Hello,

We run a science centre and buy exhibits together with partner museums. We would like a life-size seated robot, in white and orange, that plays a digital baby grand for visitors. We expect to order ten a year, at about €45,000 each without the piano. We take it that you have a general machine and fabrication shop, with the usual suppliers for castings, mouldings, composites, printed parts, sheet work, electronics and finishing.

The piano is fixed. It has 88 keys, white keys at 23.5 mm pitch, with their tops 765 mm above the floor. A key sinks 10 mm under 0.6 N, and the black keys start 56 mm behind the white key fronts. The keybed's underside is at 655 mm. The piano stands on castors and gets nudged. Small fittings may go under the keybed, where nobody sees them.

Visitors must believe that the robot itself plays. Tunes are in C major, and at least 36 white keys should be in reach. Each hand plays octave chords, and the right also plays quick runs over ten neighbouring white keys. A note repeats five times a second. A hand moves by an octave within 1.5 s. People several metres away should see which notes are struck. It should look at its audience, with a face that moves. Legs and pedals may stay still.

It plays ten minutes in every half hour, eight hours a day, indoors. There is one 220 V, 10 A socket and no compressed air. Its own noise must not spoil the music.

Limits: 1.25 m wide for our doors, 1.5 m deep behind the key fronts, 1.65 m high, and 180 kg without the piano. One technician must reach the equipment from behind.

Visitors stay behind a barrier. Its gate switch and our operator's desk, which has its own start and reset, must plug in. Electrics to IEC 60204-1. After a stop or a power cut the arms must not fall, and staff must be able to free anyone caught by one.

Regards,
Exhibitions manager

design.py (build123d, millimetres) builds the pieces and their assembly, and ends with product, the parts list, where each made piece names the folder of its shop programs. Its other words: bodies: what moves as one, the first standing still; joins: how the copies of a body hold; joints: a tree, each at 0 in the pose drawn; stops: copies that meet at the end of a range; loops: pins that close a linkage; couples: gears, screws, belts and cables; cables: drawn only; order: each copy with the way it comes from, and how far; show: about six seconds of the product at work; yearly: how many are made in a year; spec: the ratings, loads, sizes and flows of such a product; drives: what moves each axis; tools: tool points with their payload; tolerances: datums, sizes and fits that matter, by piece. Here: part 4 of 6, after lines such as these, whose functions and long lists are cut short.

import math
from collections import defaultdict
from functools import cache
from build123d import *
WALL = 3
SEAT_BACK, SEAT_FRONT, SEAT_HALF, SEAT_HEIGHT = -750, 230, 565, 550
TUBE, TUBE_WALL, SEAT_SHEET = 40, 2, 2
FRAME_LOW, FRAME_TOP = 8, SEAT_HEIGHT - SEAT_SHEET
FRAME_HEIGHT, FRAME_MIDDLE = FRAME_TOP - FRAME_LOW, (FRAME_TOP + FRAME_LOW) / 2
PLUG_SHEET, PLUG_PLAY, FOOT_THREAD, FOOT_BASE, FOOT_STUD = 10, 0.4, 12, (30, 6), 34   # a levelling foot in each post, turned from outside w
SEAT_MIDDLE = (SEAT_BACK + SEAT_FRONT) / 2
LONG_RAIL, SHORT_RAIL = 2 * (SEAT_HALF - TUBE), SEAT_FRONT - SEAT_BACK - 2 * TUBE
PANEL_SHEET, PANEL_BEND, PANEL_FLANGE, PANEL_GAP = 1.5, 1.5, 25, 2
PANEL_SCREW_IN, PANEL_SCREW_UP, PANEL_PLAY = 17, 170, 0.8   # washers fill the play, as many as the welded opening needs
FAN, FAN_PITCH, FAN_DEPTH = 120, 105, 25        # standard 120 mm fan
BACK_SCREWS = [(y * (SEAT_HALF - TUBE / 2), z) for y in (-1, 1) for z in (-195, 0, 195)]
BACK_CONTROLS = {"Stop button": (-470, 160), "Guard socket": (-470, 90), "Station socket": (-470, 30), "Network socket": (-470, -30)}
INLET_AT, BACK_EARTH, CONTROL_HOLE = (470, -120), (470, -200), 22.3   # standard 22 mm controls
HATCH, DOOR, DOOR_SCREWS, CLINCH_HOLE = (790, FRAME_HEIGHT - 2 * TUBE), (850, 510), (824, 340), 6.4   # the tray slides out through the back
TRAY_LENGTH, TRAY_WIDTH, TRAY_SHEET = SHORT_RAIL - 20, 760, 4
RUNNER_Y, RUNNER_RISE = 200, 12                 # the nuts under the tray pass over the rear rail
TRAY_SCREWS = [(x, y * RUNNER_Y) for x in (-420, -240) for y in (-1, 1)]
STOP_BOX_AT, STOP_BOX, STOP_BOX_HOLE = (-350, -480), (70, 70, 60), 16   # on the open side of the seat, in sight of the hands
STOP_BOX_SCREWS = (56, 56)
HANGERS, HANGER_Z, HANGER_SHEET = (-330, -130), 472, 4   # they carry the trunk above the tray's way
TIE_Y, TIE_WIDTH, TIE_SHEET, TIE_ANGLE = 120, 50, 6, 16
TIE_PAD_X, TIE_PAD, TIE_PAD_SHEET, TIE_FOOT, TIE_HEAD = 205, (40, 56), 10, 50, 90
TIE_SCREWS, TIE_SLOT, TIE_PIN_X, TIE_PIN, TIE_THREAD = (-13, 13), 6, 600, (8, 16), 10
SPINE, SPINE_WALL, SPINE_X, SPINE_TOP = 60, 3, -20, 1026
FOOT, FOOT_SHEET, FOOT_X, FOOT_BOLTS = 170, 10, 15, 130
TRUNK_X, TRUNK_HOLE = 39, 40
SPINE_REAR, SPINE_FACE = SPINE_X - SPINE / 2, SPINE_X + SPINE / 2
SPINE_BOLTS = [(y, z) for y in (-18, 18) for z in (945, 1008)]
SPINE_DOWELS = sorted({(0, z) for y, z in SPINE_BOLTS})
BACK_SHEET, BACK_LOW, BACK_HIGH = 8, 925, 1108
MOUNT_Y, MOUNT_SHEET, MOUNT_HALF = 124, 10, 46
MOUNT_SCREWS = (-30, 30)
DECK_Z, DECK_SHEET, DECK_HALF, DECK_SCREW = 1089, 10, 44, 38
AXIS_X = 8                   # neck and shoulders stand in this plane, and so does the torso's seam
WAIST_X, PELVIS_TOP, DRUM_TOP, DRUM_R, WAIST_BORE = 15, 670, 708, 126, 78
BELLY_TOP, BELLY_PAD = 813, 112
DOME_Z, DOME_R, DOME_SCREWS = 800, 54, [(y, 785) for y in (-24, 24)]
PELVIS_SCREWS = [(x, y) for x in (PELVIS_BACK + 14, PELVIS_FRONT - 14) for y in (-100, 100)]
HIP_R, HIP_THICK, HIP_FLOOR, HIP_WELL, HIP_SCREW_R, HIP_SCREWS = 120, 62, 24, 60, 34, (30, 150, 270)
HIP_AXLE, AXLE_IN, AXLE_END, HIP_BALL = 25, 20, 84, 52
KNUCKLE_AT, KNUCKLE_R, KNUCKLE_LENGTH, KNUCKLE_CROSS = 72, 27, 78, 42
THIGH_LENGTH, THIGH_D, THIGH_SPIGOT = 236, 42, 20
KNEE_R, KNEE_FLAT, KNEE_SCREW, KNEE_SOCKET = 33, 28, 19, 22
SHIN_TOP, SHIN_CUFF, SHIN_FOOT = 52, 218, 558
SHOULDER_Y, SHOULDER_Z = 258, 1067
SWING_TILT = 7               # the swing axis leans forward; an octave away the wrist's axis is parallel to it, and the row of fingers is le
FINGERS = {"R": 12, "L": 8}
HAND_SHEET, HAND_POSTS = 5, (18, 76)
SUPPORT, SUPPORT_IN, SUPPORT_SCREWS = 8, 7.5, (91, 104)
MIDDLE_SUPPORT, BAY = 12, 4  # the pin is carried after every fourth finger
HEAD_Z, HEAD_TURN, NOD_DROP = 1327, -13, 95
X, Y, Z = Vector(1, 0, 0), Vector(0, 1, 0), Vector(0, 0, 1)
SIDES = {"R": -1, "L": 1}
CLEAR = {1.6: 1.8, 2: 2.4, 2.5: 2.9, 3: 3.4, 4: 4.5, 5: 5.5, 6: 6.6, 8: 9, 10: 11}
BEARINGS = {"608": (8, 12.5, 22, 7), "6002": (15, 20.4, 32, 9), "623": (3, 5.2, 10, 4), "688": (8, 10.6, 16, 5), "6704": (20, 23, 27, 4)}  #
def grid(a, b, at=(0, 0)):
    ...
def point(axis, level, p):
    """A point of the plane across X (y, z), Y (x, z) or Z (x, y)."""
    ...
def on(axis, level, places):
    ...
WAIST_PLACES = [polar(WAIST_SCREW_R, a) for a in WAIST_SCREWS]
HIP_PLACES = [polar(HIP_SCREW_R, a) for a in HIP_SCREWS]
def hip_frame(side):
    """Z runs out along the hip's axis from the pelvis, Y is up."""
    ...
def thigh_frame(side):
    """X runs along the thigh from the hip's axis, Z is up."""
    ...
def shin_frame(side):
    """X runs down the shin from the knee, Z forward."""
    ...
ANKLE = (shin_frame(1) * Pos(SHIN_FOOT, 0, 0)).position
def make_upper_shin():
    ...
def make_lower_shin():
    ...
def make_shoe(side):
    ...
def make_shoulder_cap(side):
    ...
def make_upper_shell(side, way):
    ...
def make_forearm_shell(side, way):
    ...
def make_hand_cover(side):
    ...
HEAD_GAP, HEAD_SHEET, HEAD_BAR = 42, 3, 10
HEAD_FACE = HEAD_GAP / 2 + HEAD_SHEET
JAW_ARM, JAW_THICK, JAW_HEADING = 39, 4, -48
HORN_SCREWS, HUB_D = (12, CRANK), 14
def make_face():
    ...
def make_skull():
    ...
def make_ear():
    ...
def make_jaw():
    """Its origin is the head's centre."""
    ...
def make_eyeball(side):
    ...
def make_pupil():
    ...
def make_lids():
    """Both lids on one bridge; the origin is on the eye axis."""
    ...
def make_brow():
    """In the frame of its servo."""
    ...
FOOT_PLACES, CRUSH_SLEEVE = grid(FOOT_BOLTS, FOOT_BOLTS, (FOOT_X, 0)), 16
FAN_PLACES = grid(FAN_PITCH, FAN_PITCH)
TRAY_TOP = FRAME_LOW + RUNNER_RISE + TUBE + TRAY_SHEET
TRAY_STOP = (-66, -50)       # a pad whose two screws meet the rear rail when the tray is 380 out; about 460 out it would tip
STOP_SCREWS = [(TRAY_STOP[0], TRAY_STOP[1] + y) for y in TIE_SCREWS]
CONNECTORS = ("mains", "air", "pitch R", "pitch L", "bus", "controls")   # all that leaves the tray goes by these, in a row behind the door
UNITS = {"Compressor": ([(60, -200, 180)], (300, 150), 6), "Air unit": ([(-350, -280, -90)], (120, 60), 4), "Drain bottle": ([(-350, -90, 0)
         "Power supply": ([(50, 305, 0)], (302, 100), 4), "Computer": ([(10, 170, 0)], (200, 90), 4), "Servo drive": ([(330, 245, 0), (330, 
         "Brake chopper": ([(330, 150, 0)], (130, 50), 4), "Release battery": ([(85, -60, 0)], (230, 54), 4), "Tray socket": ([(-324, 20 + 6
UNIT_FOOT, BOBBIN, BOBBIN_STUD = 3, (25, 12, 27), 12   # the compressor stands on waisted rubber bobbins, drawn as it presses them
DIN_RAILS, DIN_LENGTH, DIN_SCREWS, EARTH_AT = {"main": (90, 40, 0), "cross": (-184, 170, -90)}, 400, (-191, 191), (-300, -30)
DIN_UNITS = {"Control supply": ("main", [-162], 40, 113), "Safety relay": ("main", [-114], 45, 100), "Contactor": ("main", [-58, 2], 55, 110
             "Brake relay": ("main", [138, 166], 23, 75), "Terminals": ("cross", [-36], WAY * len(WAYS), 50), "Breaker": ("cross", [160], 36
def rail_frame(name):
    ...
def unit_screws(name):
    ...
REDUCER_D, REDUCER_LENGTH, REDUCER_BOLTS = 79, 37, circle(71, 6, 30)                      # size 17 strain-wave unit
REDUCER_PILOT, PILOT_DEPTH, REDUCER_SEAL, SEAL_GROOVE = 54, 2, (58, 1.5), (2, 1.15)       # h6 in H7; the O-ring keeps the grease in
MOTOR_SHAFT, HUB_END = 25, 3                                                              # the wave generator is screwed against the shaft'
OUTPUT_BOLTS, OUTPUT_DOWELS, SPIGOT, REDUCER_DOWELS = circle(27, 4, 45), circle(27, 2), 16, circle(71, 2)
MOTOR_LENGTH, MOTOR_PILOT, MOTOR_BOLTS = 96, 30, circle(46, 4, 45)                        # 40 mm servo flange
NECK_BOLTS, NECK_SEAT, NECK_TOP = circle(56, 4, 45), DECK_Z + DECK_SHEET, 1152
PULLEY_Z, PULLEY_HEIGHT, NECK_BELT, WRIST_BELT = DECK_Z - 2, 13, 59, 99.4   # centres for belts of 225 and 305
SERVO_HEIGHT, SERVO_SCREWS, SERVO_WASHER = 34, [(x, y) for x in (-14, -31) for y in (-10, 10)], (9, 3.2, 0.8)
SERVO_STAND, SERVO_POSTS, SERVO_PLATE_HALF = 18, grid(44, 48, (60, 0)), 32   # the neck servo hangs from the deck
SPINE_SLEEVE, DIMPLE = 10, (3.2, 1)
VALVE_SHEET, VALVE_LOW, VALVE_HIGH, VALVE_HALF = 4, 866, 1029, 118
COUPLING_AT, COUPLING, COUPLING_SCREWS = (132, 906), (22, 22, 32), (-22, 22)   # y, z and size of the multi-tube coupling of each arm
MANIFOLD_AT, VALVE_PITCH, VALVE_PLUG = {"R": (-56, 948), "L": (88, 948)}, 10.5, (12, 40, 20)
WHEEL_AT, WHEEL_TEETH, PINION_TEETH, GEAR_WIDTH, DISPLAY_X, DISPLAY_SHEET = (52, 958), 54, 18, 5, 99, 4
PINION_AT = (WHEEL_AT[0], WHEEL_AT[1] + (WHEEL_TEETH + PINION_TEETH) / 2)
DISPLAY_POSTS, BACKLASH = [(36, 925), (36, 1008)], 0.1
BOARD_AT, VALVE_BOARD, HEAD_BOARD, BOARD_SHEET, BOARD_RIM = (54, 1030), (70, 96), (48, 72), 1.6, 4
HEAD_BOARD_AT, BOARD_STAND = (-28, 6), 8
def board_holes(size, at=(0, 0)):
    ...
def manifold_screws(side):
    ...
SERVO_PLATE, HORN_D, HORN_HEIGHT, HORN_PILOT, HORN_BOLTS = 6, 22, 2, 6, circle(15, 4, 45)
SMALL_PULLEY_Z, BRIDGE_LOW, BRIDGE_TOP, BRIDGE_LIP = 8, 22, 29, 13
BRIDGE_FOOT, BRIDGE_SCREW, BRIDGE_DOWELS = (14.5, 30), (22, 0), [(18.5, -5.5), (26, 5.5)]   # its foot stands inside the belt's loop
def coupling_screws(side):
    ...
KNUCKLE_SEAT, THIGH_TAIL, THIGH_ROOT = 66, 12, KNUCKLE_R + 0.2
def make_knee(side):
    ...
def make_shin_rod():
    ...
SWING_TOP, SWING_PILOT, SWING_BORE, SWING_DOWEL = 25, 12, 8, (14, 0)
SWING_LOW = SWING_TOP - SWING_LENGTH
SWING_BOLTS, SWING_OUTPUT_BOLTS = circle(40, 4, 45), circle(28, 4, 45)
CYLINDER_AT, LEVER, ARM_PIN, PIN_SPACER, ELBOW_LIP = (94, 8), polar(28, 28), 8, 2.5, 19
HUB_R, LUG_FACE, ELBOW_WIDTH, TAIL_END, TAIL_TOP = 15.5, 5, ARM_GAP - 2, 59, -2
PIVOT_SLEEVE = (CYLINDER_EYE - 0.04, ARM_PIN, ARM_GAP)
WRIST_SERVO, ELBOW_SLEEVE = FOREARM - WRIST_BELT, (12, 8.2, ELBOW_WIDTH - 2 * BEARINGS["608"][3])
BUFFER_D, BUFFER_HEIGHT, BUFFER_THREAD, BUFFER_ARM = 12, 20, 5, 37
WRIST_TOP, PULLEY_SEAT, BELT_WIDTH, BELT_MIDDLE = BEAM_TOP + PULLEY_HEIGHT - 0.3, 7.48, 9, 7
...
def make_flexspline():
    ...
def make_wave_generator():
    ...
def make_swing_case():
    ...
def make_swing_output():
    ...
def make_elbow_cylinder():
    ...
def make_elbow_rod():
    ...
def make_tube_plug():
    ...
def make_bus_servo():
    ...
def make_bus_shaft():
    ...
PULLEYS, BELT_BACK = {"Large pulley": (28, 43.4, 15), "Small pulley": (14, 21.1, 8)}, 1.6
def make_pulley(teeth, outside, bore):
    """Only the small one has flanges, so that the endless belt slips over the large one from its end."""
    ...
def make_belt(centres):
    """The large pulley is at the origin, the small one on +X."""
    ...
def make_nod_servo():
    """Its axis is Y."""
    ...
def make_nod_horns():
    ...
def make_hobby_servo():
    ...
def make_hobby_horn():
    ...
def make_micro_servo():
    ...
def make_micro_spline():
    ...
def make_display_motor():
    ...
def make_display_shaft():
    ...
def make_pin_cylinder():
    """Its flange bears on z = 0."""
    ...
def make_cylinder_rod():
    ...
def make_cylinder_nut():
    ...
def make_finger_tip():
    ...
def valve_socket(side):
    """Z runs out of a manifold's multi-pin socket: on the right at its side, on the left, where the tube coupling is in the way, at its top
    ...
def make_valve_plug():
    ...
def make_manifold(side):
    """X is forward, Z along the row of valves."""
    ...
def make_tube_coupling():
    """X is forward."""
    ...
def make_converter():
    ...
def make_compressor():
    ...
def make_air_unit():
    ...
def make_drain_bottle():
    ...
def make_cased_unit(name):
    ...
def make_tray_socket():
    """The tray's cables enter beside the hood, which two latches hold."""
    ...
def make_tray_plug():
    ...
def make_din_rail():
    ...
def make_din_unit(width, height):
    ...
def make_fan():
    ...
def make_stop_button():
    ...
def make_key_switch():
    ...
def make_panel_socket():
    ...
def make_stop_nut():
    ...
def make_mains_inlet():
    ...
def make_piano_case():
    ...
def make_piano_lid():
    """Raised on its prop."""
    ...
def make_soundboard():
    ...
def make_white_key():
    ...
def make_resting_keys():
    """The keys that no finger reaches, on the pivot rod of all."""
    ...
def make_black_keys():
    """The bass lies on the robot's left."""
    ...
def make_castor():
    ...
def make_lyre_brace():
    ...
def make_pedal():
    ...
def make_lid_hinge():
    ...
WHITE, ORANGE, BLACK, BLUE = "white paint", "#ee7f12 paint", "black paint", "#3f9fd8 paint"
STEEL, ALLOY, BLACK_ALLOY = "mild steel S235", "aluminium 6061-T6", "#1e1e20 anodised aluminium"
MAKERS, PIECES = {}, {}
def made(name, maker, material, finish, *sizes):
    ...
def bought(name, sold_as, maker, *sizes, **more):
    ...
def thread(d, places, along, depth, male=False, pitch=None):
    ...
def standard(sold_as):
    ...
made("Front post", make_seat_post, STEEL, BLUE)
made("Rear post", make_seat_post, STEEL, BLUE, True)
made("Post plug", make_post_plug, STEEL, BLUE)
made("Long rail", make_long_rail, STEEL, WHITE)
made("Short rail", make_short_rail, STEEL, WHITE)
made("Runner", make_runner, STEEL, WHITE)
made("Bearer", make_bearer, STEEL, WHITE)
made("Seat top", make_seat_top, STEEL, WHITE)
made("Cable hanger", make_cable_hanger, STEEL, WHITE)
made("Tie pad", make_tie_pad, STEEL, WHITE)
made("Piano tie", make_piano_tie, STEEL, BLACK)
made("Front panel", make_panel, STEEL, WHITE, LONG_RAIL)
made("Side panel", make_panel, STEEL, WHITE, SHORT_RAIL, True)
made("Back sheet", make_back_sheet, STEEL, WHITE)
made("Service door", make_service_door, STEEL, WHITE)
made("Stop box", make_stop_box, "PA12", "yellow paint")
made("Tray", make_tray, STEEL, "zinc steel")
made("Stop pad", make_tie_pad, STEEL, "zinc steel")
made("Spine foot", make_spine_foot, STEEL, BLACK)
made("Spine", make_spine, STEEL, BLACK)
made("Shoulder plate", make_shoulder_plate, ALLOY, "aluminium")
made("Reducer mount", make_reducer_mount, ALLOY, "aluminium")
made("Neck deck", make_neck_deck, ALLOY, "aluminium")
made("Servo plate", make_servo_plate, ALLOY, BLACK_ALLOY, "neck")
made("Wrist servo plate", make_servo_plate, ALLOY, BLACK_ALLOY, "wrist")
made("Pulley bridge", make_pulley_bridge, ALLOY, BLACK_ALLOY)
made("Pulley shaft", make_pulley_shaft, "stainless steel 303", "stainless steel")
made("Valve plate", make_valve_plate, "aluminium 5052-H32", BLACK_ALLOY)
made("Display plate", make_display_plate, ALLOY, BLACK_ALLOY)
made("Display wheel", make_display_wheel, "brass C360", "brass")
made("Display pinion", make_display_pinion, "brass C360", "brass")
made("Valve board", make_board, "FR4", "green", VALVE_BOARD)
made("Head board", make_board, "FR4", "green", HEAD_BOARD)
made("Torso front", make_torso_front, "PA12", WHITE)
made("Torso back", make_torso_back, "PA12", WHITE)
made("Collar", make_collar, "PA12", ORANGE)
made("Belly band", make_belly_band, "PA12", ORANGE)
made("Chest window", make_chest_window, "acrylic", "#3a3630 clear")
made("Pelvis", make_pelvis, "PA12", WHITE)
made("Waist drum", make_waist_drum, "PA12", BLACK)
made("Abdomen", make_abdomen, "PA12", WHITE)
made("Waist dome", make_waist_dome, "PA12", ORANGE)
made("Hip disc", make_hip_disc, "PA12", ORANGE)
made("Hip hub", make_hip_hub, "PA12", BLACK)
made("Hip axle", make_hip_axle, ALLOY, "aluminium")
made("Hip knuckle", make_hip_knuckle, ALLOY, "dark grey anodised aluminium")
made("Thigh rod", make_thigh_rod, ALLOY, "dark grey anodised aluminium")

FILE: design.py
made("Shin rod", make_shin_rod, ALLOY, "aluminium")
made("Upper shin", make_upper_shin, "PA12", WHITE)
made("Lower shin", make_lower_shin, "PA12", WHITE)
made("Pitch shaft", make_pitch_shaft, ALLOY, "aluminium")
made("Shoulder bracket", make_shoulder_bracket, ALLOY, BLACK_ALLOY)
made("Arm cradle", make_arm_cradle, ALLOY, BLACK_ALLOY)
made("Arm plate", make_arm_plate, ALLOY, BLACK_ALLOY)
made("Elbow knuckle", make_elbow_knuckle, ALLOY, BLACK_ALLOY)
made("Elbow sleeve", make_sleeve, "stainless steel 303", "stainless steel", *ELBOW_SLEEVE)
made("Pivot sleeve", make_led_sleeve, "stainless steel 303", "stainless steel", *PIVOT_SLEEVE)
made("Forearm beam", make_forearm_beam, ALLOY, BLACK_ALLOY)
made("Wrist shaft", make_wrist_shaft, "stainless steel 303", "stainless steel")
made("Pin support", make_pin_support, ALLOY, BLACK_ALLOY, SUPPORT)
made("Middle support", make_pin_support, ALLOY, BLACK_ALLOY, MIDDLE_SUPPORT)
made("Finger", make_finger, "acrylic", "#eceae0 clear")

made("Finger spacer", make_led_sleeve, "acetal (POM)", "black plastic", *FINGER_SPACER)
made("Neck housing", make_neck_housing, ALLOY, BLACK_ALLOY)
made("Neck shaft", make_neck_shaft, "stainless steel 303", "stainless steel")
made("Nod yoke", make_nod_yoke, "brass C260", "brass")
made("Head bar", make_head_bar, ALLOY, "aluminium")
made("Face link", make_face_link, ALLOY, "aluminium")
made("Eye shaft", make_eye_shaft, "stainless steel 303", "stainless steel")
made("Eye crank", make_eye_crank, "PA12", "white plastic")
made("Face", make_face, "PA12", WHITE)
made("Skull", make_skull, "PA12", WHITE)
made("Ear", make_ear, "PA12", WHITE)
made("Jaw", make_jaw, "PA12", WHITE)
made("Lids", make_lids, "PA12", WHITE)
made("Pupil", make_pupil, "resin", BLACK)
made("Brow", make_brow, "PA12", "dark grey paint")
for hand in SIDES:
    made(f"Shoe {hand}", make_shoe, "PA12", BLACK, hand)
    made(f"Knee {hand}", make_knee, "PA12", BLACK, hand)
    made(f"Shoulder cap {hand}", make_shoulder_cap, "PA12", ORANGE, hand)
    made(f"Upper arm outer {hand}", make_upper_shell, "PA12", WHITE, hand, 1)
    made(f"Upper arm inner {hand}", make_upper_shell, "PA12", WHITE, hand, -1)
    made(f"Forearm outer {hand}", make_forearm_shell, "PA12", WHITE, hand, 1)
    made(f"Forearm inner {hand}", make_forearm_shell, "PA12", WHITE, hand, -1)
    made(f"Hand cover {hand}", make_hand_cover, "PA12", WHITE, hand)
    made(f"Hand plate {hand}", make_hand_plate, ALLOY, BLACK_ALLOY, hand)
    made(f"Light board {hand}", make_light_board, "FR4", "green", hand)
    made(f"Finger pin {hand}", make_finger_pin, "stainless steel 303", "stainless steel", hand)
    made(f"Head plate {hand}", make_head_plate, ALLOY, "aluminium", hand)
    made(f"Eyeball {hand}", make_eyeball, "PA12", WHITE, hand)
    bought(f"Manifold {hand}", f"valve manifold, {FINGERS[hand]} stations of 3/2 solenoid valves 24 V 0.6 W", make_manifold, hand, finish="aluminium", grams=60 + 32 * FINGERS[hand])

ORIGIN = [(0, 0, 0)]
for size in BEARINGS:
    for ring in ("inner", "outer"):
        if size == "6704":
            bought(f"Bearing {size} {ring}", "thin-section ball bearing 6704-2RS, 20 x 27 x 4", make_bearing_ring, size, ring == "inner", finish="steel", grams=3)
        else:
            bought(f"Bearing {size} {ring}", f"BEARING {size}", make_bearing_ring, size, ring == "inner")
SOLD_AS = "servo motor 24 V 100 W 0.32 N m 3000 rpm with brake and absolute encoder, 40 mm flange, shaft seal, shaft tapped M3"
bought("Pitch motor", SOLD_AS, make_pitch_motor, finish="black paint", grams=560)
bought("Pitch rotor", SOLD_AS, make_pitch_rotor, finish="steel", grams=140, threads=thread(3, [(0, 0, MOTOR_SHAFT)], -Z, 9))
SOLD_AS = "strain wave reducer size 17, 100:1, with cross-roller output bearing and seal"
bought("Reducer case", SOLD_AS, make_reducer_case, finish="blackened steel", grams=400)
bought("Flexspline", SOLD_AS, make_flexspline, finish="steel", grams=210, threads=thread(5, on(Z, REDUCER_LENGTH, OUTPUT_BOLTS), -Z, 10))
bought("Wave generator", SOLD_AS, make_wave_generator, finish="steel", grams=70)
SOLD_AS = "servo joint module 24 V 100 W, dia 70 x 70, size 14 strain wave 100:1, 10 N m at 30 rpm, with power-off brake of 20 N m, absolute encoder, driver, cross-roller bearing and hollow shaft"
bought("Swing actuator", SOLD_AS, make_swing_case, finish="black paint", grams=760, threads=thread(4, on(Z, SWING_TOP, SWING_BOLTS), -Z, 9))
bought("Swing output", SOLD_AS, make_swing_output, finish="steel", grams=140, threads=thread(4, on(Z, SWING_LOW, SWING_OUTPUT_BOLTS), Z, 9))
SOLD_AS = "electric linear actuator 24 V 30 W, ball screw 8 x 2, stroke 40, 400 N rated, 600 N peak, 2500 N static, bushed eyes, with power-off brake of 900 N, absolute encoder and bus driver"
bought("Elbow cylinder", SOLD_AS, make_elbow_cylinder, finish=BLACK_ALLOY, grams=330)
bought("Elbow rod", SOLD_AS, make_elbow_rod, finish="chrome", grams=45)
SOLD_AS = "bus servo 24 V 12 W, 1.1 N m rated, 4 N m stall, absolute encoder, metal case, output flange with four M2.5"
bought("Bus servo", SOLD_AS, make_bus_servo, finish=BLACK_ALLOY, grams=76, threads=thread(3, on(Z, 0, SERVO_SCREWS), -Z, 6))
bought("Bus servo shaft", SOLD_AS, make_bus_shaft, finish="steel", grams=13, threads=thread(2.5, on(Z, HORN_HEIGHT, HORN_BOLTS), -Z, 5))
SOLD_AS = "bus servo 24 V 25 W, 3 N m rated, 10 N m stall, with horn and idler"
bought("Nod servo", SOLD_AS, make_nod_servo, finish="black plastic", grams=150, threads=[t for s in (-1, 1) for t in thread(3, on(Y, s * HEAD_GAP / 2, NOD_CASE_SCREWS), Y * -s, 6)])
bought("Nod horns", SOLD_AS, make_nod_horns, finish="aluminium", grams=20, threads=[t for s in (-1, 1) for t in thread(3, on(Y, s * YOKE_HALF, NOD_SCREWS), Y * -s, 5.9)])
SOLD_AS = "hobby servo 6 V 7 W, 1.07 N m stall, with metal horn"
bought("Face servo", SOLD_AS, make_hobby_servo, finish="black plastic", grams=52)
bought("Face horn", SOLD_AS, make_hobby_horn, finish="aluminium", grams=4, threads=thread(3, [(x, 0, 12) for x in HORN_SCREWS], Z, 3))
SOLD_AS = "micro servo 6 V 2 W, 0.22 N m stall, knurled spline"
bought("Brow servo", SOLD_AS, make_micro_servo, finish="blue plastic", grams=12)
bought("Brow spline", SOLD_AS, make_micro_spline, finish="brass", grams=1, threads=thread(2, ORIGIN, Z, 11.4))
SOLD_AS = "N20 gear motor 24 V 1 W, 45 rpm, knurled shaft"
bought("Display motor", SOLD_AS, make_display_motor, finish="steel", grams=9, threads=thread(1.6, [(way * 4.5, 0, 0) for way in (-1, 1)], -Z, 3))
bought("Display shaft", SOLD_AS, make_display_shaft, finish="steel", grams=1)
SOLD_AS = "pneumatic pin cylinder, bore 6, stroke 10, spring return, M10 x 1, with clevis"
bought("Finger cylinder", SOLD_AS, make_pin_cylinder, finish="blackened steel", grams=13, threads=thread(10, ORIGIN, -Z, 8, True, 1))
bought("Cylinder rod", SOLD_AS, make_cylinder_rod, finish="stainless steel", grams=5)
bought("Cylinder nut", "panel nut M10 x 1, 12 across flats", make_cylinder_nut, finish="brass", material="brass C360", threads=thread(10, ORIGIN, Z, 3, False, 1))
bought("Finger tip", "silicone end cap 10 x 9 x 38", make_finger_tip, finish="#dfe8da silicone", material="silicone", grams=3)
for name, (teeth, outside, bore) in PULLEYS.items():
    hub = {"threads": thread(3, [(bore / 2, 0, BELT_MIDDLE)], X, (outside - bore) / 2)} if name == "Large pulley" else {}
    bought(name, f"timing pulley HTD 5M, {teeth} teeth, bore {bore}" + ("" if hub else ", cross hole 3"), make_pulley, teeth, outside, bore, finish="aluminium", material=ALLOY, **hub)
bought("Wrist belt", "timing belt HTD 305-5M-9, aramid cord, 450 N", make_belt, WRIST_BELT, finish="black rubber", material="rubber", grams=11)
bought("Neck belt", "timing belt HTD 225-5M-9, aramid cord, 450 N", make_belt, NECK_BELT, finish="black rubber", material="rubber", grams=8)
LINK_PIN, WHEEL_PIN, WHEEL_SHIM = 4, 8, 2.5
for name, d, length, m, run in (("Elbow pin", ARM_PIN, 40, 6, 11), ("Rod pin", ARM_PIN, 2 * LUG_FACE, 6, 9), ("Link pin", 4, LINK_PIN, 3, 3), ("Wheel pin", 5, WHEEL_PIN, 4, 4)):
    bought(name, f"shoulder screw {d} x {length}, M{m} x {run}, class 12.9", make_shoulder_screw, d, length, m, run, finish="blackened steel", material="alloy steel 42CrMo4",
           threads=thread(m, [(0, 0, -length)], -Z, run, True))
for name, d, length, stud in (("Board standoff", 3, BOARD_STAND, 6), ("Display standoff", 4, DISPLAY_X - SPINE_FACE - VALVE_SHEET, 6), ("Servo standoff", 5, SERVO_STAND, 8)):
    bought(name, f"hexagon standoff M{d} x {length}, male and female", make_standoff, d, length, stud, finish="brass", material="brass C360",
           threads=thread(d, ORIGIN, -Z, stud, True) + thread(d, [(0, 0, length)], -Z, min(length - 1, 10)))
bought("Elbow shim", "shim ring 8 x 12 x 1", make_sleeve, 12, 8.1, 1, finish="steel", material=STEEL)
bought("Wheel shim", "round spacer 5.1 x 10 x 2.5", make_sleeve, 10, 5.1, WHEEL_SHIM, finish="steel", material=STEEL)
bought("Thick washer", "round spacer 5.3 x 10 x 2", make_sleeve, *THICK_WASHER, finish="stainless steel", material="stainless steel 304")
bought("Pin spacer", "round spacer 8.2 x 14 x 2.5", make_sleeve, 14, ARM_PIN + 0.2, PIN_SPACER, finish="steel", material=STEEL)
bought("Servo washer", "wide washer 3.2 x 9 x 0.8", make_sleeve, *SERVO_WASHER, finish="zinc steel", material=STEEL)
bought("Spine sleeve", "round spacer 6.6 x 10 x 57", make_sleeve, SPINE_SLEEVE, CLEAR[6], SPINE - SPINE_WALL, finish="zinc steel", material=STEEL)
bought("Grommet", "rubber sleeve grommet 34 x 40 x 15", make_grommet, TRUNK_HOLE, FOOT_SHEET + SEAT_SHEET + 1, finish="black rubber", material="rubber")
bought("Small grommet", "rubber sleeve grommet 10 x 16 x 6", make_grommet, STOP_BOX_HOLE, SEAT_SHEET + 2, finish="black rubber", material="rubber")
bought("Shoulder grommet", "rubber sleeve grommet 6 x 12 x 7", make_grommet, SWING_PILOT, 5, finish="black rubber", material="rubber")
bought("Levelling foot", "levelling foot M12 x 34 with locking patch, hexagon base 30 x 6", make_levelling_foot, finish="zinc steel", material=STEEL,
       threads=thread(FOOT_THREAD, [(0, 0, FOOT_BASE[1])], Z, FOOT_STUD, True))
bought("Locating pin", "screw-in locating pin 8 x 16, M10 x 1, hexagon head", make_locating_pin, finish="blackened steel", material="steel C45",
       threads=thread(TIE_THREAD, ORIGIN, -Z, TIE_SHEET - 0.5, True, 1))
bought("Wrist buffer", "screw-in stop pin 12 x 20, hardened, with polyurethane sleeve of 90 Shore A, hexagon socket, M5 x 5 with locking patch", make_wrist_buffer, finish="black plastic", grams=11,
       threads=thread(BUFFER_THREAD, ORIGIN, -Z, HAND_SHEET, True))
bought("Diamond pin", "diamond locating pin 4 x 16, hardened, slip-fit shank", make_diamond_pin, finish="steel", material="bearing steel 100Cr6")
# 12 kg on four of them swing at 8.7 Hz; of the compressor's 23 Hz they pass on a sixth
bought("Bobbin", "waisted anti-vibration mount 25/12 x 30, 40 Shore, 9 N/mm, studs M6 x 12", make_bobbin, finish="black paint", grams=25,
       threads=thread(6, ORIGIN, -Z, BOBBIN_STUD, True) + thread(6, [(0, 0, BOBBIN[2])], Z, BOBBIN_STUD, True))
bought("Valve plug", "keyed multi-pin plug, 15 poles, with latches", make_valve_plug, finish="grey plastic", material="PA6", grams=12)
SOLD_AS = "connector size 10B, coded, with modules for 16 A, signals or air"
bought("Tray socket", "latching surface housing of a " + SOLD_AS, make_tray_socket, finish="grey plastic", material="PA6-GF30", grams=220)
bought("Tray plug", "hood of a " + SOLD_AS, make_tray_plug, finish="grey plastic", material="PA6-GF30", grams=150)
bought("Tube coupling", "keyed multi-tube coupling, 12 ways for 2.5 mm tube", make_tube_coupling, finish="black plastic", grams=35)
bought("Servo converter", "potted step-down converter 24 V to 6 V 10 A, 15 A peak", make_converter, finish="aluminium", grams=60)
bought("Weld stud", "large-flange earth weld stud M5 x 10 with ring lug and lock nut", make_weld_stud, finish="steel", material=STEEL)
bought("Wide washer", "wide washer 6.4 x 18 x 1.6", make_sleeve, 18, 6.4, 1.6, finish="zinc steel", material=STEEL)
bought("Crush sleeve", "round spacer 11 x 16 x 38", make_sleeve, CRUSH_SLEEVE, CLEAR[10], TUBE - TUBE_WALL, finish="zinc steel", material=STEEL)
bought("Tube plug", "ribbed insert for square tube 60 x 60 x 3", make_tube_plug, finish="black plastic", material="HDPE")
bought("Earth stud", "earth stud M5 x 12 with ring lug and toothed lock washer", make_earth_stud, finish="brass", material="brass C360", threads=thread(5, ORIGIN, -Z, 12, True))
bought("Jaw spacer", "round spacer 3.2 x 5 x 15", make_sleeve, 5, 3.2, JAW_ARM - HEAD_FACE, finish="brass", material="brass C360")
bought("Threaded insert", "INSERT M3x4", make_insert)
bought("Flanged bush", "flanged polymer bush 5 x 7 x 4", make_bush, finish="grey plastic", material="acetal (POM)")
bought("Compressor", "silent oil-free compressor 220 V 250 W 1400 rpm with receiver, automatic drain and pressure switch", make_compressor, finish="blue paint", grams=12000)
bought("Air unit", "filter regulator with automatic drain, gauge, pressure switch and 24 V dump valve", make_air_unit, finish="grey paint", grams=900)
bought("Drain bottle", "condensate bottle 0.5 l in its holder", make_drain_bottle, finish="white plastic", grams=180)
bought("Power supply", "enclosed power supply 220 V to 24 V 63 A 1500 W, fused", make_cased_unit, "Power supply", finish="aluminium", grams=3000)
bought("Brake chopper", "shunt regulator 27 V with resistor, 50 W, 300 W peak", make_cased_unit, "Brake chopper", finish="aluminium", grams=350)
bought("Release battery", "battery unit 24 V 1.2 Ah with charger and fused output", make_cased_unit, "Release battery", finish="dark grey plastic", grams=1700)
bought("Computer", "fanless industrial computer 24 V 25 W", make_cased_unit, "Computer", finish="black paint", grams=1200)
bought("Servo drive", "servo drive 24 V 15 A peak with brake output and safe torque off", make_cased_unit, "Servo drive", finish="dark grey plastic", grams=450)
bought("Mounting rail", "top-hat rail 35 x 7.5", make_din_rail, finish="zinc steel", material=STEEL)
for name, sold_as, grams in (("Breaker", "residual-current breaker with overload trip 220 V 10 A 30 mA", 200), ("Control supply", "power supply 220 V to 24 V 5 A 120 W, fused", 600),
                             ("Safety relay", "safety relay 24 V, four two-channel inputs, delayed outputs, break contact, feedback loop and manual reset", 300),
                             ("Contactor", "contactor 24 V 80 A DC with mirror contact", 900), ("Controller", "PLC 24 V with RS-485 and CAN", 450),
                             ("Brake relay", "relay module 24 V, two changeover contacts 6 A, with freewheel diode", 70),
                             ("Terminals", "terminal strip of 20 ways of 14 mm, fused with returns, feeds 76 A, with bus and earth terminals", 750)):
    bought(name, sold_as + ", rail clip", make_din_unit, *DIN_UNITS[name][2:], finish="yellow plastic" if name == "Safety relay" else "light grey plastic", grams=grams)
bought("Fan", "fan 120 mm 24 V 3 W", make_fan, finish="black plastic", material="PBT-GF30", grams=150)
bought("Stop button", "emergency stop switch 22 mm, two channels", make_stop_button, finish="red plastic", grams=70, threads=thread(22, ORIGIN, -Z, 14, True, 1.5))
bought("Key switch", "key switch 22 mm, spring return, one make contact", make_key_switch, finish="chrome", grams=70, threads=thread(22, ORIGIN, -Z, 14, True, 1.5))
for name, plug in (("Guard socket", "an eight-pole M12 plug"), ("Station socket", "a twelve-pole M12 plug"), ("Network socket", "an X-coded M12 Ethernet plug")):
    bought(name, "panel socket 22 mm for " + plug, make_panel_socket, finish="black plastic", grams=25, threads=thread(22, ORIGIN, -Z, 14, True, 1.5))
bought("Stop nut", "ring nut M22 x 1.5", make_stop_nut, finish="black plastic", material="PA6", threads=thread(22, ORIGIN, Z, 6, False, 1.5))
bought("Mains inlet", "IEC C14 inlet with switch and fuse 220 V 10 A", make_mains_inlet, finish="black plastic", grams=45)

# The piano is the robot's work, and is bought whole.
for name, maker, finish, grams in (("Piano case", make_piano_case, BLACK, 62000), ("Piano lid", make_piano_lid, BLACK, 12000), ("Soundboard", make_soundboard, "maple", 3000),
                                   ("Resting keys", make_resting_keys, "white plastic", 840), ("White key", make_white_key, "white plastic", 60), ("Black keys", make_black_keys, "black plastic", 1200),
                                   ("Castor", make_castor, "brass", 400), ("Pedal", make_pedal, "chrome", 150), ("Lid hinge", make_lid_hinge, "brass", 60),
                                   ("Lyre brace", make_lyre_brace, "brass", 150)):
    bought(name, "digital baby grand piano, 88 keys", maker, finish=finish, grams=grams, prop=True)


# ---------------------------------------------------------------- how it goes together
# Screws in tapped metal, set screws and dome nuts go in with medium threadlocker.
# Bearing rings and pins that are glued take retaining compound.
PLACES, BODIES, STEPS = defaultdict(list), defaultdict(list, frame=[]), [[]]
JOINS, JOINTS, STOPS, LOOPS, COUPLES, DRIVES, TOOLS, CABLES = ([] for _ in range(8))
WORLD = Location()


def spot(frame, p):
    return tuple((frame * Pos(Vector(p))).position)


def way(frame, v):
    return tuple(Vector(spot(frame, v)) - frame.position)


def aimed(p, z, x=None):
    return Location(Plane(Vector(p), x_dir=x, z_dir=z))


def fit(name, place, body="frame"):
    """One more copy of a piece."""
    PLACES[name].append(place)
    BODIES[body].append(copy := f"{name}-{len(PLACES[name])}")
    return copy


def put(copies, frame=WORLD, *moves):
    """A step of assembly; the moves lead from its place outward."""
    step = {"put": [copies] if isinstance(copies, str) else list(copies)}
    if len(moves) == 1:
        step.update({"from": way(frame, moves[0].normalized()), "travel": moves[0].length})
    elif moves:
        step["path"] = [way(frame, m) for m in moves]
    STEPS[-1].append(step)
    return copies


def mount(name, frame, place, body, *moves):
    return put(fit(name, frame * place, body), frame, *moves)


def screws(sold_as, frame, places, out, body="frame"):
    name = sold_as if sold_as in PIECES else standard(sold_as)
    length = float(sold_as.split("x")[1]) if "x" in sold_as else 50
    return put([fit(name, frame * aimed(p, out), body) for p in places], frame, out * (length + 8))


def nuts(sold_as, frame, places, out, body="frame"):
    name = sold_as if sold_as in PIECES else standard(sold_as)
    return put([fit(name, frame * aimed(p, out), body) for p in places], frame, out * 16)


def washed(sold_as, frame, place, out):
    """An M8 screw with its washer."""
    mount(standard("ISO7089 M8"), frame, aimed(place, out), "frame", out * 40)
    screws(sold_as, frame, [Vector(place) + out * WASHERS[8][2]], out)


def unit(frame, out, *parts):
    """The parts of a bought unit, as (piece, body) or (piece, body, place), which go in together."""
    return put([fit(name, frame * (place[0] if place else WORLD), body) for name, body, *place in parts], frame, out)


def bearing(size, frame, out, housing, shaft_body, housing_body, join="press"):
    inner, outer = unit(frame, out, (f"Bearing {size} inner", shaft_body), (f"Bearing {size} outer", housing_body))
    JOINS.append([outer, housing, join])
    return inner


class Group:
    """Built aside, and then put in as one."""

    def __init__(self, name, frame, *moves):
        self.name, self.frame, self.moves = name, frame, moves

    def __enter__(self):
        STEPS.append([])

    def __exit__(self, *_):
        steps = STEPS.pop()
        STEPS[-1].append({"group": self.name, "steps": steps})
        put("@" + self.name, self.frame, *self.moves)


def joint(name, kind, base, moves, frame, at, axis, span=None, **more):
    JOINTS.append({"name": name, "type": kind, "on": base, "moves": moves, "at": spot(frame, at), "axis": way(frame, axis), **({"range": span} if span else {}), **more})


def drive(name, by, rated, peak, speed, **more):
    DRIVES.append({"joint": name, "by": list(by), "rated": rated, "peak": peak, "speed": speed, **more})


def large_pulley(place, body):
    """Its set screw sits in a dimple."""
    copy = mount("Large pulley", place, WORLD, body, Z * 20)
    screws("ISO4026 M3x8", place, [(PULLEY_SEAT - DIMPLE[1] - 0.27 + 8, 0, BELT_MIDDLE)], X, body)
    return copy


def earth_stud(host, place):
    JOINS.append([mount("Weld stud", place, WORLD, "frame", Z * 15), host, "weld"])


def dowels(sold_as, frame, places, out, host, body):
    """Pressed into their host from the side that out points to."""
    pins = put([fit(standard(sold_as), frame * aimed(p, out), body) for p in places], frame, out * (float(sold_as.split("x")[1]) + 12))
    JOINS.extend([pin, host, "press"] for pin in pins)


def control(name, frame, at, sheet):
    """A 22 mm button or socket in a wall that lies on z = 0."""
    mount(name, frame, Pos(*at, sheet), "frame", Z * 50)
    mount("Stop nut", frame, Pos(*at, -6), "frame", Z * -55)


def build_pulley_drive(name, frame, body, rotor):
    """The servo's own screws go in after those of its flange, so that it follows the shaft."""
    plate = mount(name, frame, WORLD, body)
    lower = bearing("6704", frame * Pos(0, 0, HORN_HEIGHT), Z * 12, plate, rotor, body)
    shaft = mount("Pulley shaft", frame, WORLD, rotor, Z * 12)
    servo = unit(frame, Z * -12, ("Bus servo", body), ("Bus servo shaft", rotor))
    screws("ISO7380 M2.5x8", frame, on(Z, SERVO_PLATE + 1, HORN_BOLTS), Z, rotor)
    screws("ISO7380 M3x10", frame, on(Z, SERVO_PLATE, SERVO_SCREWS), Z, body)
    small = mount("Small pulley", frame, Pos(0, 0, SMALL_PULLEY_Z), rotor, Z * 25)
    dowels("ISO2338 3x16", frame, [(0, -8, SMALL_PULLEY_Z + BELT_MIDDLE)], Y, shaft, rotor)
    dowels("ISO2338 3x12", frame, on(Z, 0, BRIDGE_DOWELS), Z, plate, body)
    with Group(f"bridge of {rotor}", frame, Z * 25):
        upper = bearing("688", frame * Pos(0, 0, BRIDGE_LOW), Z * -25, mount("Pulley bridge", frame, WORLD, body), rotor, body)
    screws("ISO7380 M4x14", frame, [(*BRIDGE_SCREW, 0)], -Z, body)
    JOINS.extend([[lower, shaft, "press"], [upper, shaft, "glue"]])  # pulley and bridge slide on, so that nothing is pressed against the servo
    return servo, small


def belt(name, place, body, driven, large, small):
    STEPS[-1].append({"put": [copy := fit(name, place, body)], "in_place": "wound"})  # dropped over the small pulley's bridge, slipped over the end of the large one, and tensioned by sliding the servo
    COUPLES.append({"follows": driven + " servo", "drive": driven, "between": [small, large], "belt": copy})


def board(name, frame, size, body):
    posts = put([fit("Board standoff", frame * Pos(*p), body) for p in board_holes(size)], frame, Z * 14)
    mount(name, frame, Pos(0, 0, BOARD_STAND), body, Z * 12)
    screws("ISO7380 M3x6", frame, on(Z, BOARD_STAND + BOARD_SHEET, board_holes(size)), Z, body)


def build_seat():
    """The welded frame, MIG seams; the top is stitched on from below."""
    post_x, post_y, high = (SHORT_RAIL + TUBE) / 2, SEAT_HALF - TUBE / 2, FRAME_TOP - TUBE / 2
    seat = Pos(SEAT_MIDDLE, 0, 0)
    posts = {(1, s): fit("Front post", seat * Pos(post_x, s * post_y, FRAME_MIDDLE) * Rot(0, 0, 135 + 45 * s)) for s in (-1, 1)}
    posts |= {(-1, s): fit("Rear post", seat * Pos(-post_x, s * post_y, FRAME_MIDDLE) * Rot(90 + 90 * s, 0, 0)) for s in (-1, 1)}
    put(posts.values())
    corners = [seat * Pos(a * (post_x + PLUG_PLAY / 2), s * (post_y + PLUG_PLAY / 2), 0) for a, s in posts]   # each plug lies against its post's outer walls
    JOINS.extend([mount("Post plug", corner, Pos(0, 0, FRAME_LOW), "frame", Z * 560), post, "weld"] for corner, post in zip(corners, posts.values()))
    for z in (FRAME_LOW + TUBE / 2, high):
        sides = {}
        for s in (-1, 1):
            long = mount("Long rail", seat, Pos(s * post_x, 0, z) * Rot(0, 0, 90 - 90 * s), "frame", X * s * 50)
            sides[s] = mount("Short rail", seat, Pos(0, s * post_y, z), "frame", Y * s * 50)
            JOINS.extend([[long, posts[s, t], "weld"] for t in (-1, 1)] + [[sides[s], posts[t, s], "weld"] for t in (-1, 1)])
    for s in (-1, 1):
        runner = mount("Runner", seat, Pos(0, s * RUNNER_Y, FRAME_LOW + RUNNER_RISE + TUBE / 2), "frame", Z * 50)
        JOINS.extend([runner, rail, "weld"] for rail in ("Long rail-1", "Long rail-2"))
        bearer = mount("Bearer", WORLD, Pos(FOOT_X + s * FOOT_BOLTS / 2, 0, high), "frame", Z * 50)
        JOINS.extend([bearer, rail, "weld"] for rail in sides.values())
    top = mount("Seat top", WORLD, Pos(0, 0, FRAME_TOP), "frame", Z * 20)
    JOINS.extend([top, rail, "weld"] for rail in (*sides.values(), "Long rail-3", "Long rail-4"))
    for place in FRAME_EARTHS.values():
        earth_stud(top, place)
    JOINS.extend([mount("Tie pad", place, Pos(0, 0, -TIE_PAD_SHEET), "frame", Z * 20), top, "weld"] for place in TIES)
    hangers = [mount("Cable hanger", WORLD, Pos(x, 0, HANGER_Z), "frame", Z * -20) for x in HANGERS]
    for x, hanger in zip(HANGERS, hangers):
        JOINS.extend([[hanger, top, "weld"], [mount("Grommet", WORLD, aimed((x + HANGER_SHEET, 0, HANGER_Z), X), "frame", X * 25), hanger, "press"]])
    put([fit("Levelling foot", corner) for corner in corners], WORLD, Z * -45)
    with Group("spine", WORLD, Z * 20):
        JOINS.append([mount("Spine foot", WORLD, Pos(0, 0, SEAT_HEIGHT), "frame"), mount("Spine", WORLD, Pos(SPINE_X, 0, 0), "frame", Z * 20), "weld"])
    JOINS.append([mount("Tube plug", WORLD, Pos(SPINE_X, 0, SPINE_TOP), "frame", Z * 20), "Spine-1", "press"])
    JOINS.append([mount("Grommet", WORLD, Pos(TRUNK_X, 0, SEAT_HEIGHT + FOOT_SHEET), "frame", Z * 25), "Spine foot-1", "press"])
    screws("ISO4762 M10x70", WORLD, on(Z, SEAT_HEIGHT + FOOT_SHEET, FOOT_PLACES), Z)
    put([fit("Crush sleeve", Pos(*p, FRAME_TOP - TUBE)) for p in FOOT_PLACES], WORLD, Z * -50)
    nuts("ISO7089 M10", WORLD, on(Z, FRAME_TOP - TUBE, FOOT_PLACES), -Z)
    nuts("ISO10511 M10", WORLD, on(Z, FRAME_TOP - TUBE - 2, FOOT_PLACES), -Z)
    JOINS.append([mount("Small grommet", STOP_FRAME, WORLD, "frame", Z * 15), top, "press"])
    with Group("stop box", WORLD, Z * 40):
        mount("Stop box", STOP_FRAME, WORLD, "frame")
        control("Stop button", STOP_FRAME * Pos(0, 0, STOP_BOX[2] - 4), (0, 0), 4)
    screws("TAPPING 4.2x16", STOP_FRAME, on(Z, -SEAT_SHEET, grid(*STOP_BOX_SCREWS)), -Z)


TRAY, STOP_FRAME = Pos(SEAT_MIDDLE, 0, TRAY_TOP), Pos(*STOP_BOX_AT, SEAT_HEIGHT)
BACK = aimed((SEAT_BACK, 0, FRAME_MIDDLE), -X, -Y)
PANELS = [("Front panel", LONG_RAIL, aimed((SEAT_FRONT, 0, FRAME_MIDDLE), -X, -Y)), *(("Side panel", SHORT_RAIL, aimed((SEAT_MIDDLE, s * SEAT_HALF, FRAME_MIDDLE), Y * -s, X)) for s in (-1, 1))]
FRAME_EARTHS = {name: aimed((*at, FRAME_TOP), -Z, X) for name, at in (("front", (130, -150)), ("right", (-125, -460)), ("left", (-125, 460)), ("door", (-690, -250)), ("inlet", (-690, -490)))}
PANEL_EARTH, DOOR_EARTH = Pos(150, 0, PANEL_SHEET), BACK * aimed((150, -100, PANEL_SHEET), -Z, X)
TIES = [Pos(TIE_PAD_X, s * TIE_Y, SEAT_HEIGHT + TIE_PAD_SHEET) for s in (-1, 1)]


def fit_panels():
    """The right fan blows in, the left one out."""
    for name, opening, place in PANELS:
        with Group(f"panel {len(PLACES['Front panel']) + len(PLACES['Side panel']) + 1}", place, Z * -70):
            earth_stud(mount(name, place, WORLD, "frame"), place * PANEL_EARTH)
            if name == "Side panel":
                turn = Rot(180 if place.position.Y > 0 else 0, 0, 0)
                mount("Fan", place, Pos(0, 0, PANEL_SHEET + FAN_DEPTH / 2) * turn * Pos(0, 0, -FAN_DEPTH / 2), "frame", Z * 30)
                screws("ISO7380 M4x35", place, on(Z, 0, FAN_PLACES), -Z)
                nuts("ISO10511 M4", place, on(Z, PANEL_SHEET + FAN_DEPTH, FAN_PLACES), Z)
        for s in (-1, 1):
            put([fit(standard("ISO7089 M4"), place * aimed((s * opening / 2, y * PANEL_SCREW_UP, PANEL_SCREW_IN), X * -s)) for y in (-1, 1)], place, Z * 35)
            screws("TAPPING 4.2x9.5", place, [(s * (opening / 2 - PANEL_PLAY - PANEL_SHEET), y * PANEL_SCREW_UP, PANEL_SCREW_IN) for y in (-1, 1)], X * -s)


def unit_frame(name, copy=0):
    x, y, turn = UNITS[name][0][copy]
    return TRAY * Pos(x, y, BOBBIN[2] if name == "Compressor" else 0) * Rot(0, 0, turn)

def build_tray():
    tray = mount("Tray", TRAY, Pos(0, 0, -TRAY_SHEET), "frame")
    JOINS.append([mount("Stop pad", TRAY, Pos(*TRAY_STOP), "frame", Z * 20), tray, "weld"])
    for row in DIN_RAILS:
        frame = TRAY * rail_frame(row)
        rail = mount("Mounting rail", frame, WORLD, "frame", Z * 20)
        for name, (on_rail, places, width, height) in DIN_UNITS.items():
            JOINS.extend([mount(name, frame, Pos(x, 0), "frame", X * (DIN_LENGTH / 2 - x + width)), rail, "clamp"] for x in places if on_rail == row)
        screws("ISO7380 M4x5", frame, [(x, 0, 1) for x in DIN_SCREWS], Z)
    put([fit("Bobbin", TRAY * Pos(*p)) for p in unit_screws("Compressor")], WORLD, Z * 20)
    nuts("ISO10511 M6", TRAY, on(Z, -TRAY_SHEET, unit_screws("Compressor")), -Z)
    for name, (places, pitch, d) in UNITS.items():
        put([fit(name, unit_frame(name, k)) for k in range(len(places))], WORLD, Z * 30)
        if name == "Compressor":
            nuts("ISO10511 M6", TRAY, on(Z, BOBBIN[2] + UNIT_FOOT, unit_screws(name)), Z)
        else:
            screws("ISO4762 M4x6", TRAY, on(Z, UNIT_FOOT, unit_screws(name)), Z)   # they end inside the tray, clear of the runners
    mount("Earth stud", TRAY, Pos(*EARTH_AT), "frame", Z * 20)
    nuts("ISO10511 M5", TRAY, [(*EARTH_AT, -TRAY_SHEET)], -Z)


def close_seat():
    """The back sheet stays on with its wiring; the tray slides in on the runners through its hatch, and is screwed and plugged in at the near end."""
    with Group("back", BACK, Z * 60):
        sheet = mount("Back sheet", BACK, WORLD, "frame")
        clinched = put([fit(standard("CLINCH M5"), BACK * aimed(p, -Z)) for p in on(Z, 0, grid(*DOOR_SCREWS))], BACK, Z * -10)
        JOINS.extend([nut, sheet, "press"] for nut in clinched)
        for name, at in BACK_CONTROLS.items():
            control(name, BACK, at, PANEL_SHEET)
        mount("Earth stud", BACK, aimed((*BACK_EARTH, 0), -Z, -X), "frame", Z * -20)
        nuts("ISO10511 M5", BACK, [(*BACK_EARTH, PANEL_SHEET)], Z)
        mount("Mains inlet", BACK, Pos(*INLET_AT, PANEL_SHEET), "frame", Z * 35)
        ears = [(INLET_AT[0] + u, INLET_AT[1]) for u in (-20, 20)]
        screws("ISO7380 M3x10", BACK, on(Z, PANEL_SHEET + 4, ears), Z)
        nuts("ISO10511 M3", BACK, on(Z, 0, ears), -Z)
    screws("TAPPING 4.2x13", BACK, on(Z, PANEL_SHEET, BACK_SCREWS), Z)
    with Group("tray", WORLD, X * -1000):
        build_tray()
    put([fit(standard("TAPPING 4.2x13"), TRAY * Pos(*p)) for p in TRAY_SCREWS], WORLD, Z * 180, X * -300)
    put([fit(standard("ISO4762 M8x40"), TRAY * Pos(*p, TIE_PAD_SHEET)) for p in STOP_SCREWS], WORLD, Z * 200, X * -700)   # once their pad has passed the rear rail
    JOINS.extend([mount("Tray plug", unit_frame("Tray socket", k), WORLD, "frame", Z * 30, X * -250), f"Tray socket-{k + 1}", "snap"] for k in range(len(CONNECTORS)))
    with Group("door", BACK, Z * 30):
        earth_stud(mount("Service door", BACK, Pos(0, 0, PANEL_SHEET), "frame"), DOOR_EARTH)
    screws("ISO7380 M5x10", BACK, on(Z, 2 * PANEL_SHEET, grid(*DOOR_SCREWS)), Z)


def build_waist():
    with Group("pelvis", WORLD, Z * 490):
        mount("Pelvis", WORLD, WORLD, "frame")
        for s in (-1, 1):
            mount("Hip axle", hip_frame(s), WORLD, "frame", Z * 30)
            washed("ISO4762 M8x20", hip_frame(s), (0, 0, -AXLE_IN - 5), -Z)
    screws("TAPPING 4.2x16", WORLD, on(Z, FRAME_TOP, PELVIS_SCREWS), -Z)
    mount("Waist drum", WORLD, Pos(WAIST_X, 0, PELVIS_TOP), "frame", Z * 360)
    with Group("abdomen", WORLD, Z * 330):
        mount("Abdomen", WORLD, Pos(WAIST_X, 0, DRUM_TOP), "frame")
        mount("Waist dome", WORLD, Pos(BELLY_PAD, 0, DOME_Z), "frame", X * 20)
        screws("TAPPING 3.5x13", WORLD, on(X, BELLY_PAD - WALL, DOME_SCREWS), -X)
    screws("TAPPING 4.2x55", Pos(WAIST_X, 0, 0), on(Z, DRUM_TOP + WALL, WAIST_PLACES), Z)


def build_leg(side):
    s = SIDES[side]
    hip, thigh, shin = hip_frame(s), thigh_frame(s), shin_frame(s)
    knuckle, knee = thigh * aimed((0, -s * KNUCKLE_CROSS, 0), Y * s, X), thigh * Pos(THIGH_LENGTH, 0, 0)
    mount("Hip disc", hip, WORLD, "frame", Z * 90)
    screws("TAPPING 3.5x16", hip, on(Z, 4, HIP_PLACES), Z)
    mount("Hip hub", hip, Pos(0, 0, HIP_FLOOR), "frame", Z * 70)
    mount("Hip knuckle", knuckle, WORLD, "frame", Z * 20)
    mount("Thigh rod", thigh, aimed((0, 0, 0), X, -Z), "frame", X * 45)
    screws("ISO4762 M8x70", knuckle, [(0, 0, KNUCKLE_SEAT)], Z)
    with Group(f"leg {side}", thigh, X * 140):
        mount(f"Shoe {side}", WORLD, Pos(ANKLE.X, s * ANKLE.Y, 0), "frame")
        mount("Shin rod", shin, WORLD, "frame", X * -40)
        washed("ISO4762 M8x35", shin, (SHIN_FOOT, 0, 0), X)
        mount("Lower shin", shin, WORLD, "frame", X * -500)
        mount("Upper shin", shin, WORLD, "frame", X * -200)
        put(fit(f"Knee {side}", knee), shin, X * -120)
        washed("ISO4762 M8x60", shin, (-16.4, 0, 0), -X)
    screws("ISO4762 M5x25", knee, [(-KNEE_SCREW, s * 17, 0)], Y * s)


NECK = Pos(AXIS_X, 0, 0) * Rot(0, 0, HEAD_TURN)
HEAD = NECK * Pos(0, 0, HEAD_Z)


def pitch_frame(side):
    return aimed((AXIS_X, SIDES[side] * MOUNT_Y, SHOULDER_Z), Y * SIDES[side], X)


def build_pitch_drive(side):
    frame, shoulder, rotor = pitch_frame(side), f"shoulder {side}", f"pitch rotor {side}"
    with Group(f"pitch drive {side}", frame, Z * 110):
        plate = mount("Reducer mount", frame, WORLD, "frame")
        JOINS.append([mount("Diamond pin", frame, Pos(*REDUCER_DOWELS[0], MOUNT_SHEET), "frame", Z * 20), plate, "glue"])
        motor = unit(frame, Z * -30, ("Pitch motor", "frame"), ("Pitch rotor", rotor))
        screws("ISO4762 M4x12", frame, on(Z, -5, MOTOR_BOLTS), -Z)
        with Group(f"reducer {side}", frame, Z * 20):
            case, cup, wave = unit(frame * Pos(0, 0, MOUNT_SHEET), Z * 20, ("Reducer case", "frame"), ("Flexspline", shoulder, Rot(0, 0, SIDES[side] * SWING_TILT)), ("Wave generator", rotor))
            mount(standard("ORING 58x1.5"), frame, Pos(0, 0, MOUNT_SHEET + SEAL_GROOVE[1] / 2), "frame", Z * -10)
        screws("ISO4762 M4x16", frame, on(Z, MOUNT_SHEET + 9, REDUCER_BOLTS), Z)
        mount(standard("ISO4762 M3x10"), frame, Pos(0, 0, MOTOR_SHAFT + HUB_END), rotor, Z * 35)
    screws("ISO4762 M4x16", WORLD, [(AXIS_X + x * DECK_SCREW, SIDES[side] * (MOUNT_Y + MOUNT_SHEET), DECK_Z + DECK_SHEET / 2) for x in (-1, 1)], Y * SIDES[side])
    joint(f"pitch {side}", "hinge", "frame", shoulder, WORLD, (AXIS_X, SIDES[side] * SHOULDER_Y, SHOULDER_Z), -Y, [-20, 80])
    joint(rotor, "hinge", "frame", rotor, frame, (0, 0, 0), Z * -SIDES[side])
    COUPLES.append({"follows": rotor, "drive": f"pitch {side}", "ratio": -100, "between": [wave, cup], "unit": True})
    drive(f"pitch {side}", motor, 22, 54, 180, brake=True)


NECK_SERVO = aimed((AXIS_X + NECK_BELT, 0, DECK_Z - SERVO_STAND - SERVO_PLATE), Z, -X)


def build_neck_drive(deck, large):
    low = NECK_SERVO.position.Z
    put([fit("Servo standoff", deck * aimed(p, -Z)) for p in on(Z, DECK_Z, SERVO_POSTS)], WORLD, Z * -20)
    with Group("neck servo", WORLD, Z * -40):
        servo, small = build_pulley_drive("Servo plate", NECK_SERVO, "frame", "neck servo")
    nuts("ISO7089 M5", deck, on(Z, low, SERVO_POSTS), -Z)
    screws("ISO7380 M5x16", deck, on(Z, low - WASHERS[5][2], SERVO_POSTS), -Z)
    belt("Neck belt", deck * Pos(0, 0, PULLEY_Z - BELT_MIDDLE), "frame", "neck turn", large, small)
    joint("neck turn", "hinge", "frame", "neck", deck, (0, 0, NECK_TOP), Z, [-40 - HEAD_TURN, 40 - HEAD_TURN])
    joint("neck turn servo", "hinge", "frame", "neck servo", NECK_SERVO, (0, 0, 0), Z)
    drive("neck turn", servo, 2, 7, 60)


def valve_plug_frame(side):
    return Pos(SPINE_FACE + VALVE_SHEET, *MANIFOLD_AT[side]) * valve_socket(side)


def build_chest():
    deck, rear, front = Pos(AXIS_X, 0, 0), SPINE_REAR - BACK_SHEET, SPINE_FACE + VALVE_SHEET
    put([fit("Spine sleeve", aimed(p, X)) for p in on(X, SPINE_REAR + SPINE_WALL, SPINE_BOLTS)], WORLD, X * 70)
    with Group("shoulder frame", WORLD, X * -130):
        mount("Neck deck", deck, Pos(0, 0, DECK_Z), "frame")
        with Group("neck bearings", WORLD, Z * 40):
            housing = mount("Neck housing", deck, WORLD, "frame")
            upper = bearing("6002", deck * Pos(0, 0, NECK_TOP - NECK_BEARING), Z * 25, housing, "neck", "frame")
            shaft = mount("Neck shaft", NECK, WORLD, "neck", Z * 85)
            lower = bearing("6002", deck * Pos(0, 0, NECK_SEAT + NECK_RECESS - NECK_BEARING), Z * -45, housing, "neck", "frame")
        JOINS.extend([[upper, shaft, "press"], [lower, shaft, "glue"]])
        screws("ISO7380 M5x20", deck, on(Z, DECK_Z, NECK_BOLTS), -Z)
        build_neck_drive(deck, large_pulley(NECK * aimed((0, 0, PULLEY_Z), -Z, X), "neck"))
        for side in SIDES:
            build_pitch_drive(side)
        dowels("ISO2338 6x12", WORLD, on(X, rear + 12, SPINE_DOWELS), -X, mount("Shoulder plate", WORLD, WORLD, "frame", X * -20), "frame")
        screws("ISO4762 M5x16", WORLD, [(rear, s * (MOUNT_Y + MOUNT_SHEET / 2), SHOULDER_Z + z) for s in (-1, 1) for z in MOUNT_SCREWS], -X)
    with Group("valve plate", WORLD, X * 110):
        mount("Valve plate", WORLD, WORLD, "frame")
        for side in SIDES:
            mount(f"Manifold {side}", WORLD, Pos(front, *MANIFOLD_AT[side]), "frame", X * 20)
            screws("ISO4762 M4x22", WORLD, on(X, front + 18, manifold_screws(side)), X)
            mount("Tube coupling", WORLD, Pos(front, SIDES[side] * COUPLING_AT[0], COUPLING_AT[1]), "frame", X * 20)
            screws("ISO4762 M4x8", WORLD, on(X, front + 4, coupling_screws(side)), X)
    screws("ISO4762 M6x80", WORLD, on(X, rear, SPINE_BOLTS), -X)
    nuts("ISO10511 M6", WORLD, on(X, front, SPINE_BOLTS), X)
    JOINS.extend([mount("Valve plug", valve_plug_frame(side), WORLD, "frame", Z * 8, X * 70), f"Manifold {side}-1", "snap"] for side in SIDES)
    for s in (-1, 1):
        board("Valve board", aimed((rear, s * BOARD_AT[0], BOARD_AT[1]), -X, -Y), VALVE_BOARD, "frame")
    put([fit("Display standoff", aimed(p, X)) for p in on(X, front, DISPLAY_POSTS)], WORLD, X * 20)
    face = DISPLAY_X + DISPLAY_SHEET
    with Group("display", WORLD, X * 40):
        mount("Display plate", WORLD, WORLD, "frame")
        motor = unit(aimed(point(X, DISPLAY_X, PINION_AT), X, Y), Z * -15, ("Display motor", "frame"), ("Display shaft", "pinion"))
        screws("ISO4762 M1.6x6", WORLD, [(face, PINION_AT[0] + s * 4.5, PINION_AT[1]) for s in (-1, 1)], X)
        pinion = mount("Display pinion", WORLD, aimed(point(X, face + 2, PINION_AT), X, -Z), "pinion", X * 12)
        mount("Wheel shim", WORLD, aimed(point(X, face, WHEEL_AT), X), "frame", X * 10)
        wheel = mount("Display wheel", WORLD, aimed(point(X, face + WHEEL_SHIM, WHEEL_AT), X, Z) * Rot(0, 0, 180 / WHEEL_TEETH), "wheel", X * 12)
        screws("Wheel pin", WORLD, [point(X, face + WHEEL_PIN, WHEEL_AT)], X)
    screws("ISO7380 M4x10", WORLD, on(X, face, DISPLAY_POSTS), X)
    JOINS.append([pinion, motor[1], "press"])
    joint("chest wheel", "hinge", "frame", "wheel", WORLD, point(X, face + 4, WHEEL_AT), X)
    joint("chest pinion", "hinge", "frame", "pinion", WORLD, point(X, face + 4, PINION_AT), X)
    COUPLES.append({"follows": "chest pinion", "drive": "chest wheel", "ratio": -WHEEL_TEETH / PINION_TEETH, "between": [pinion, wheel]})
    drive("chest wheel", motor, 0.1, 0.4, 90)
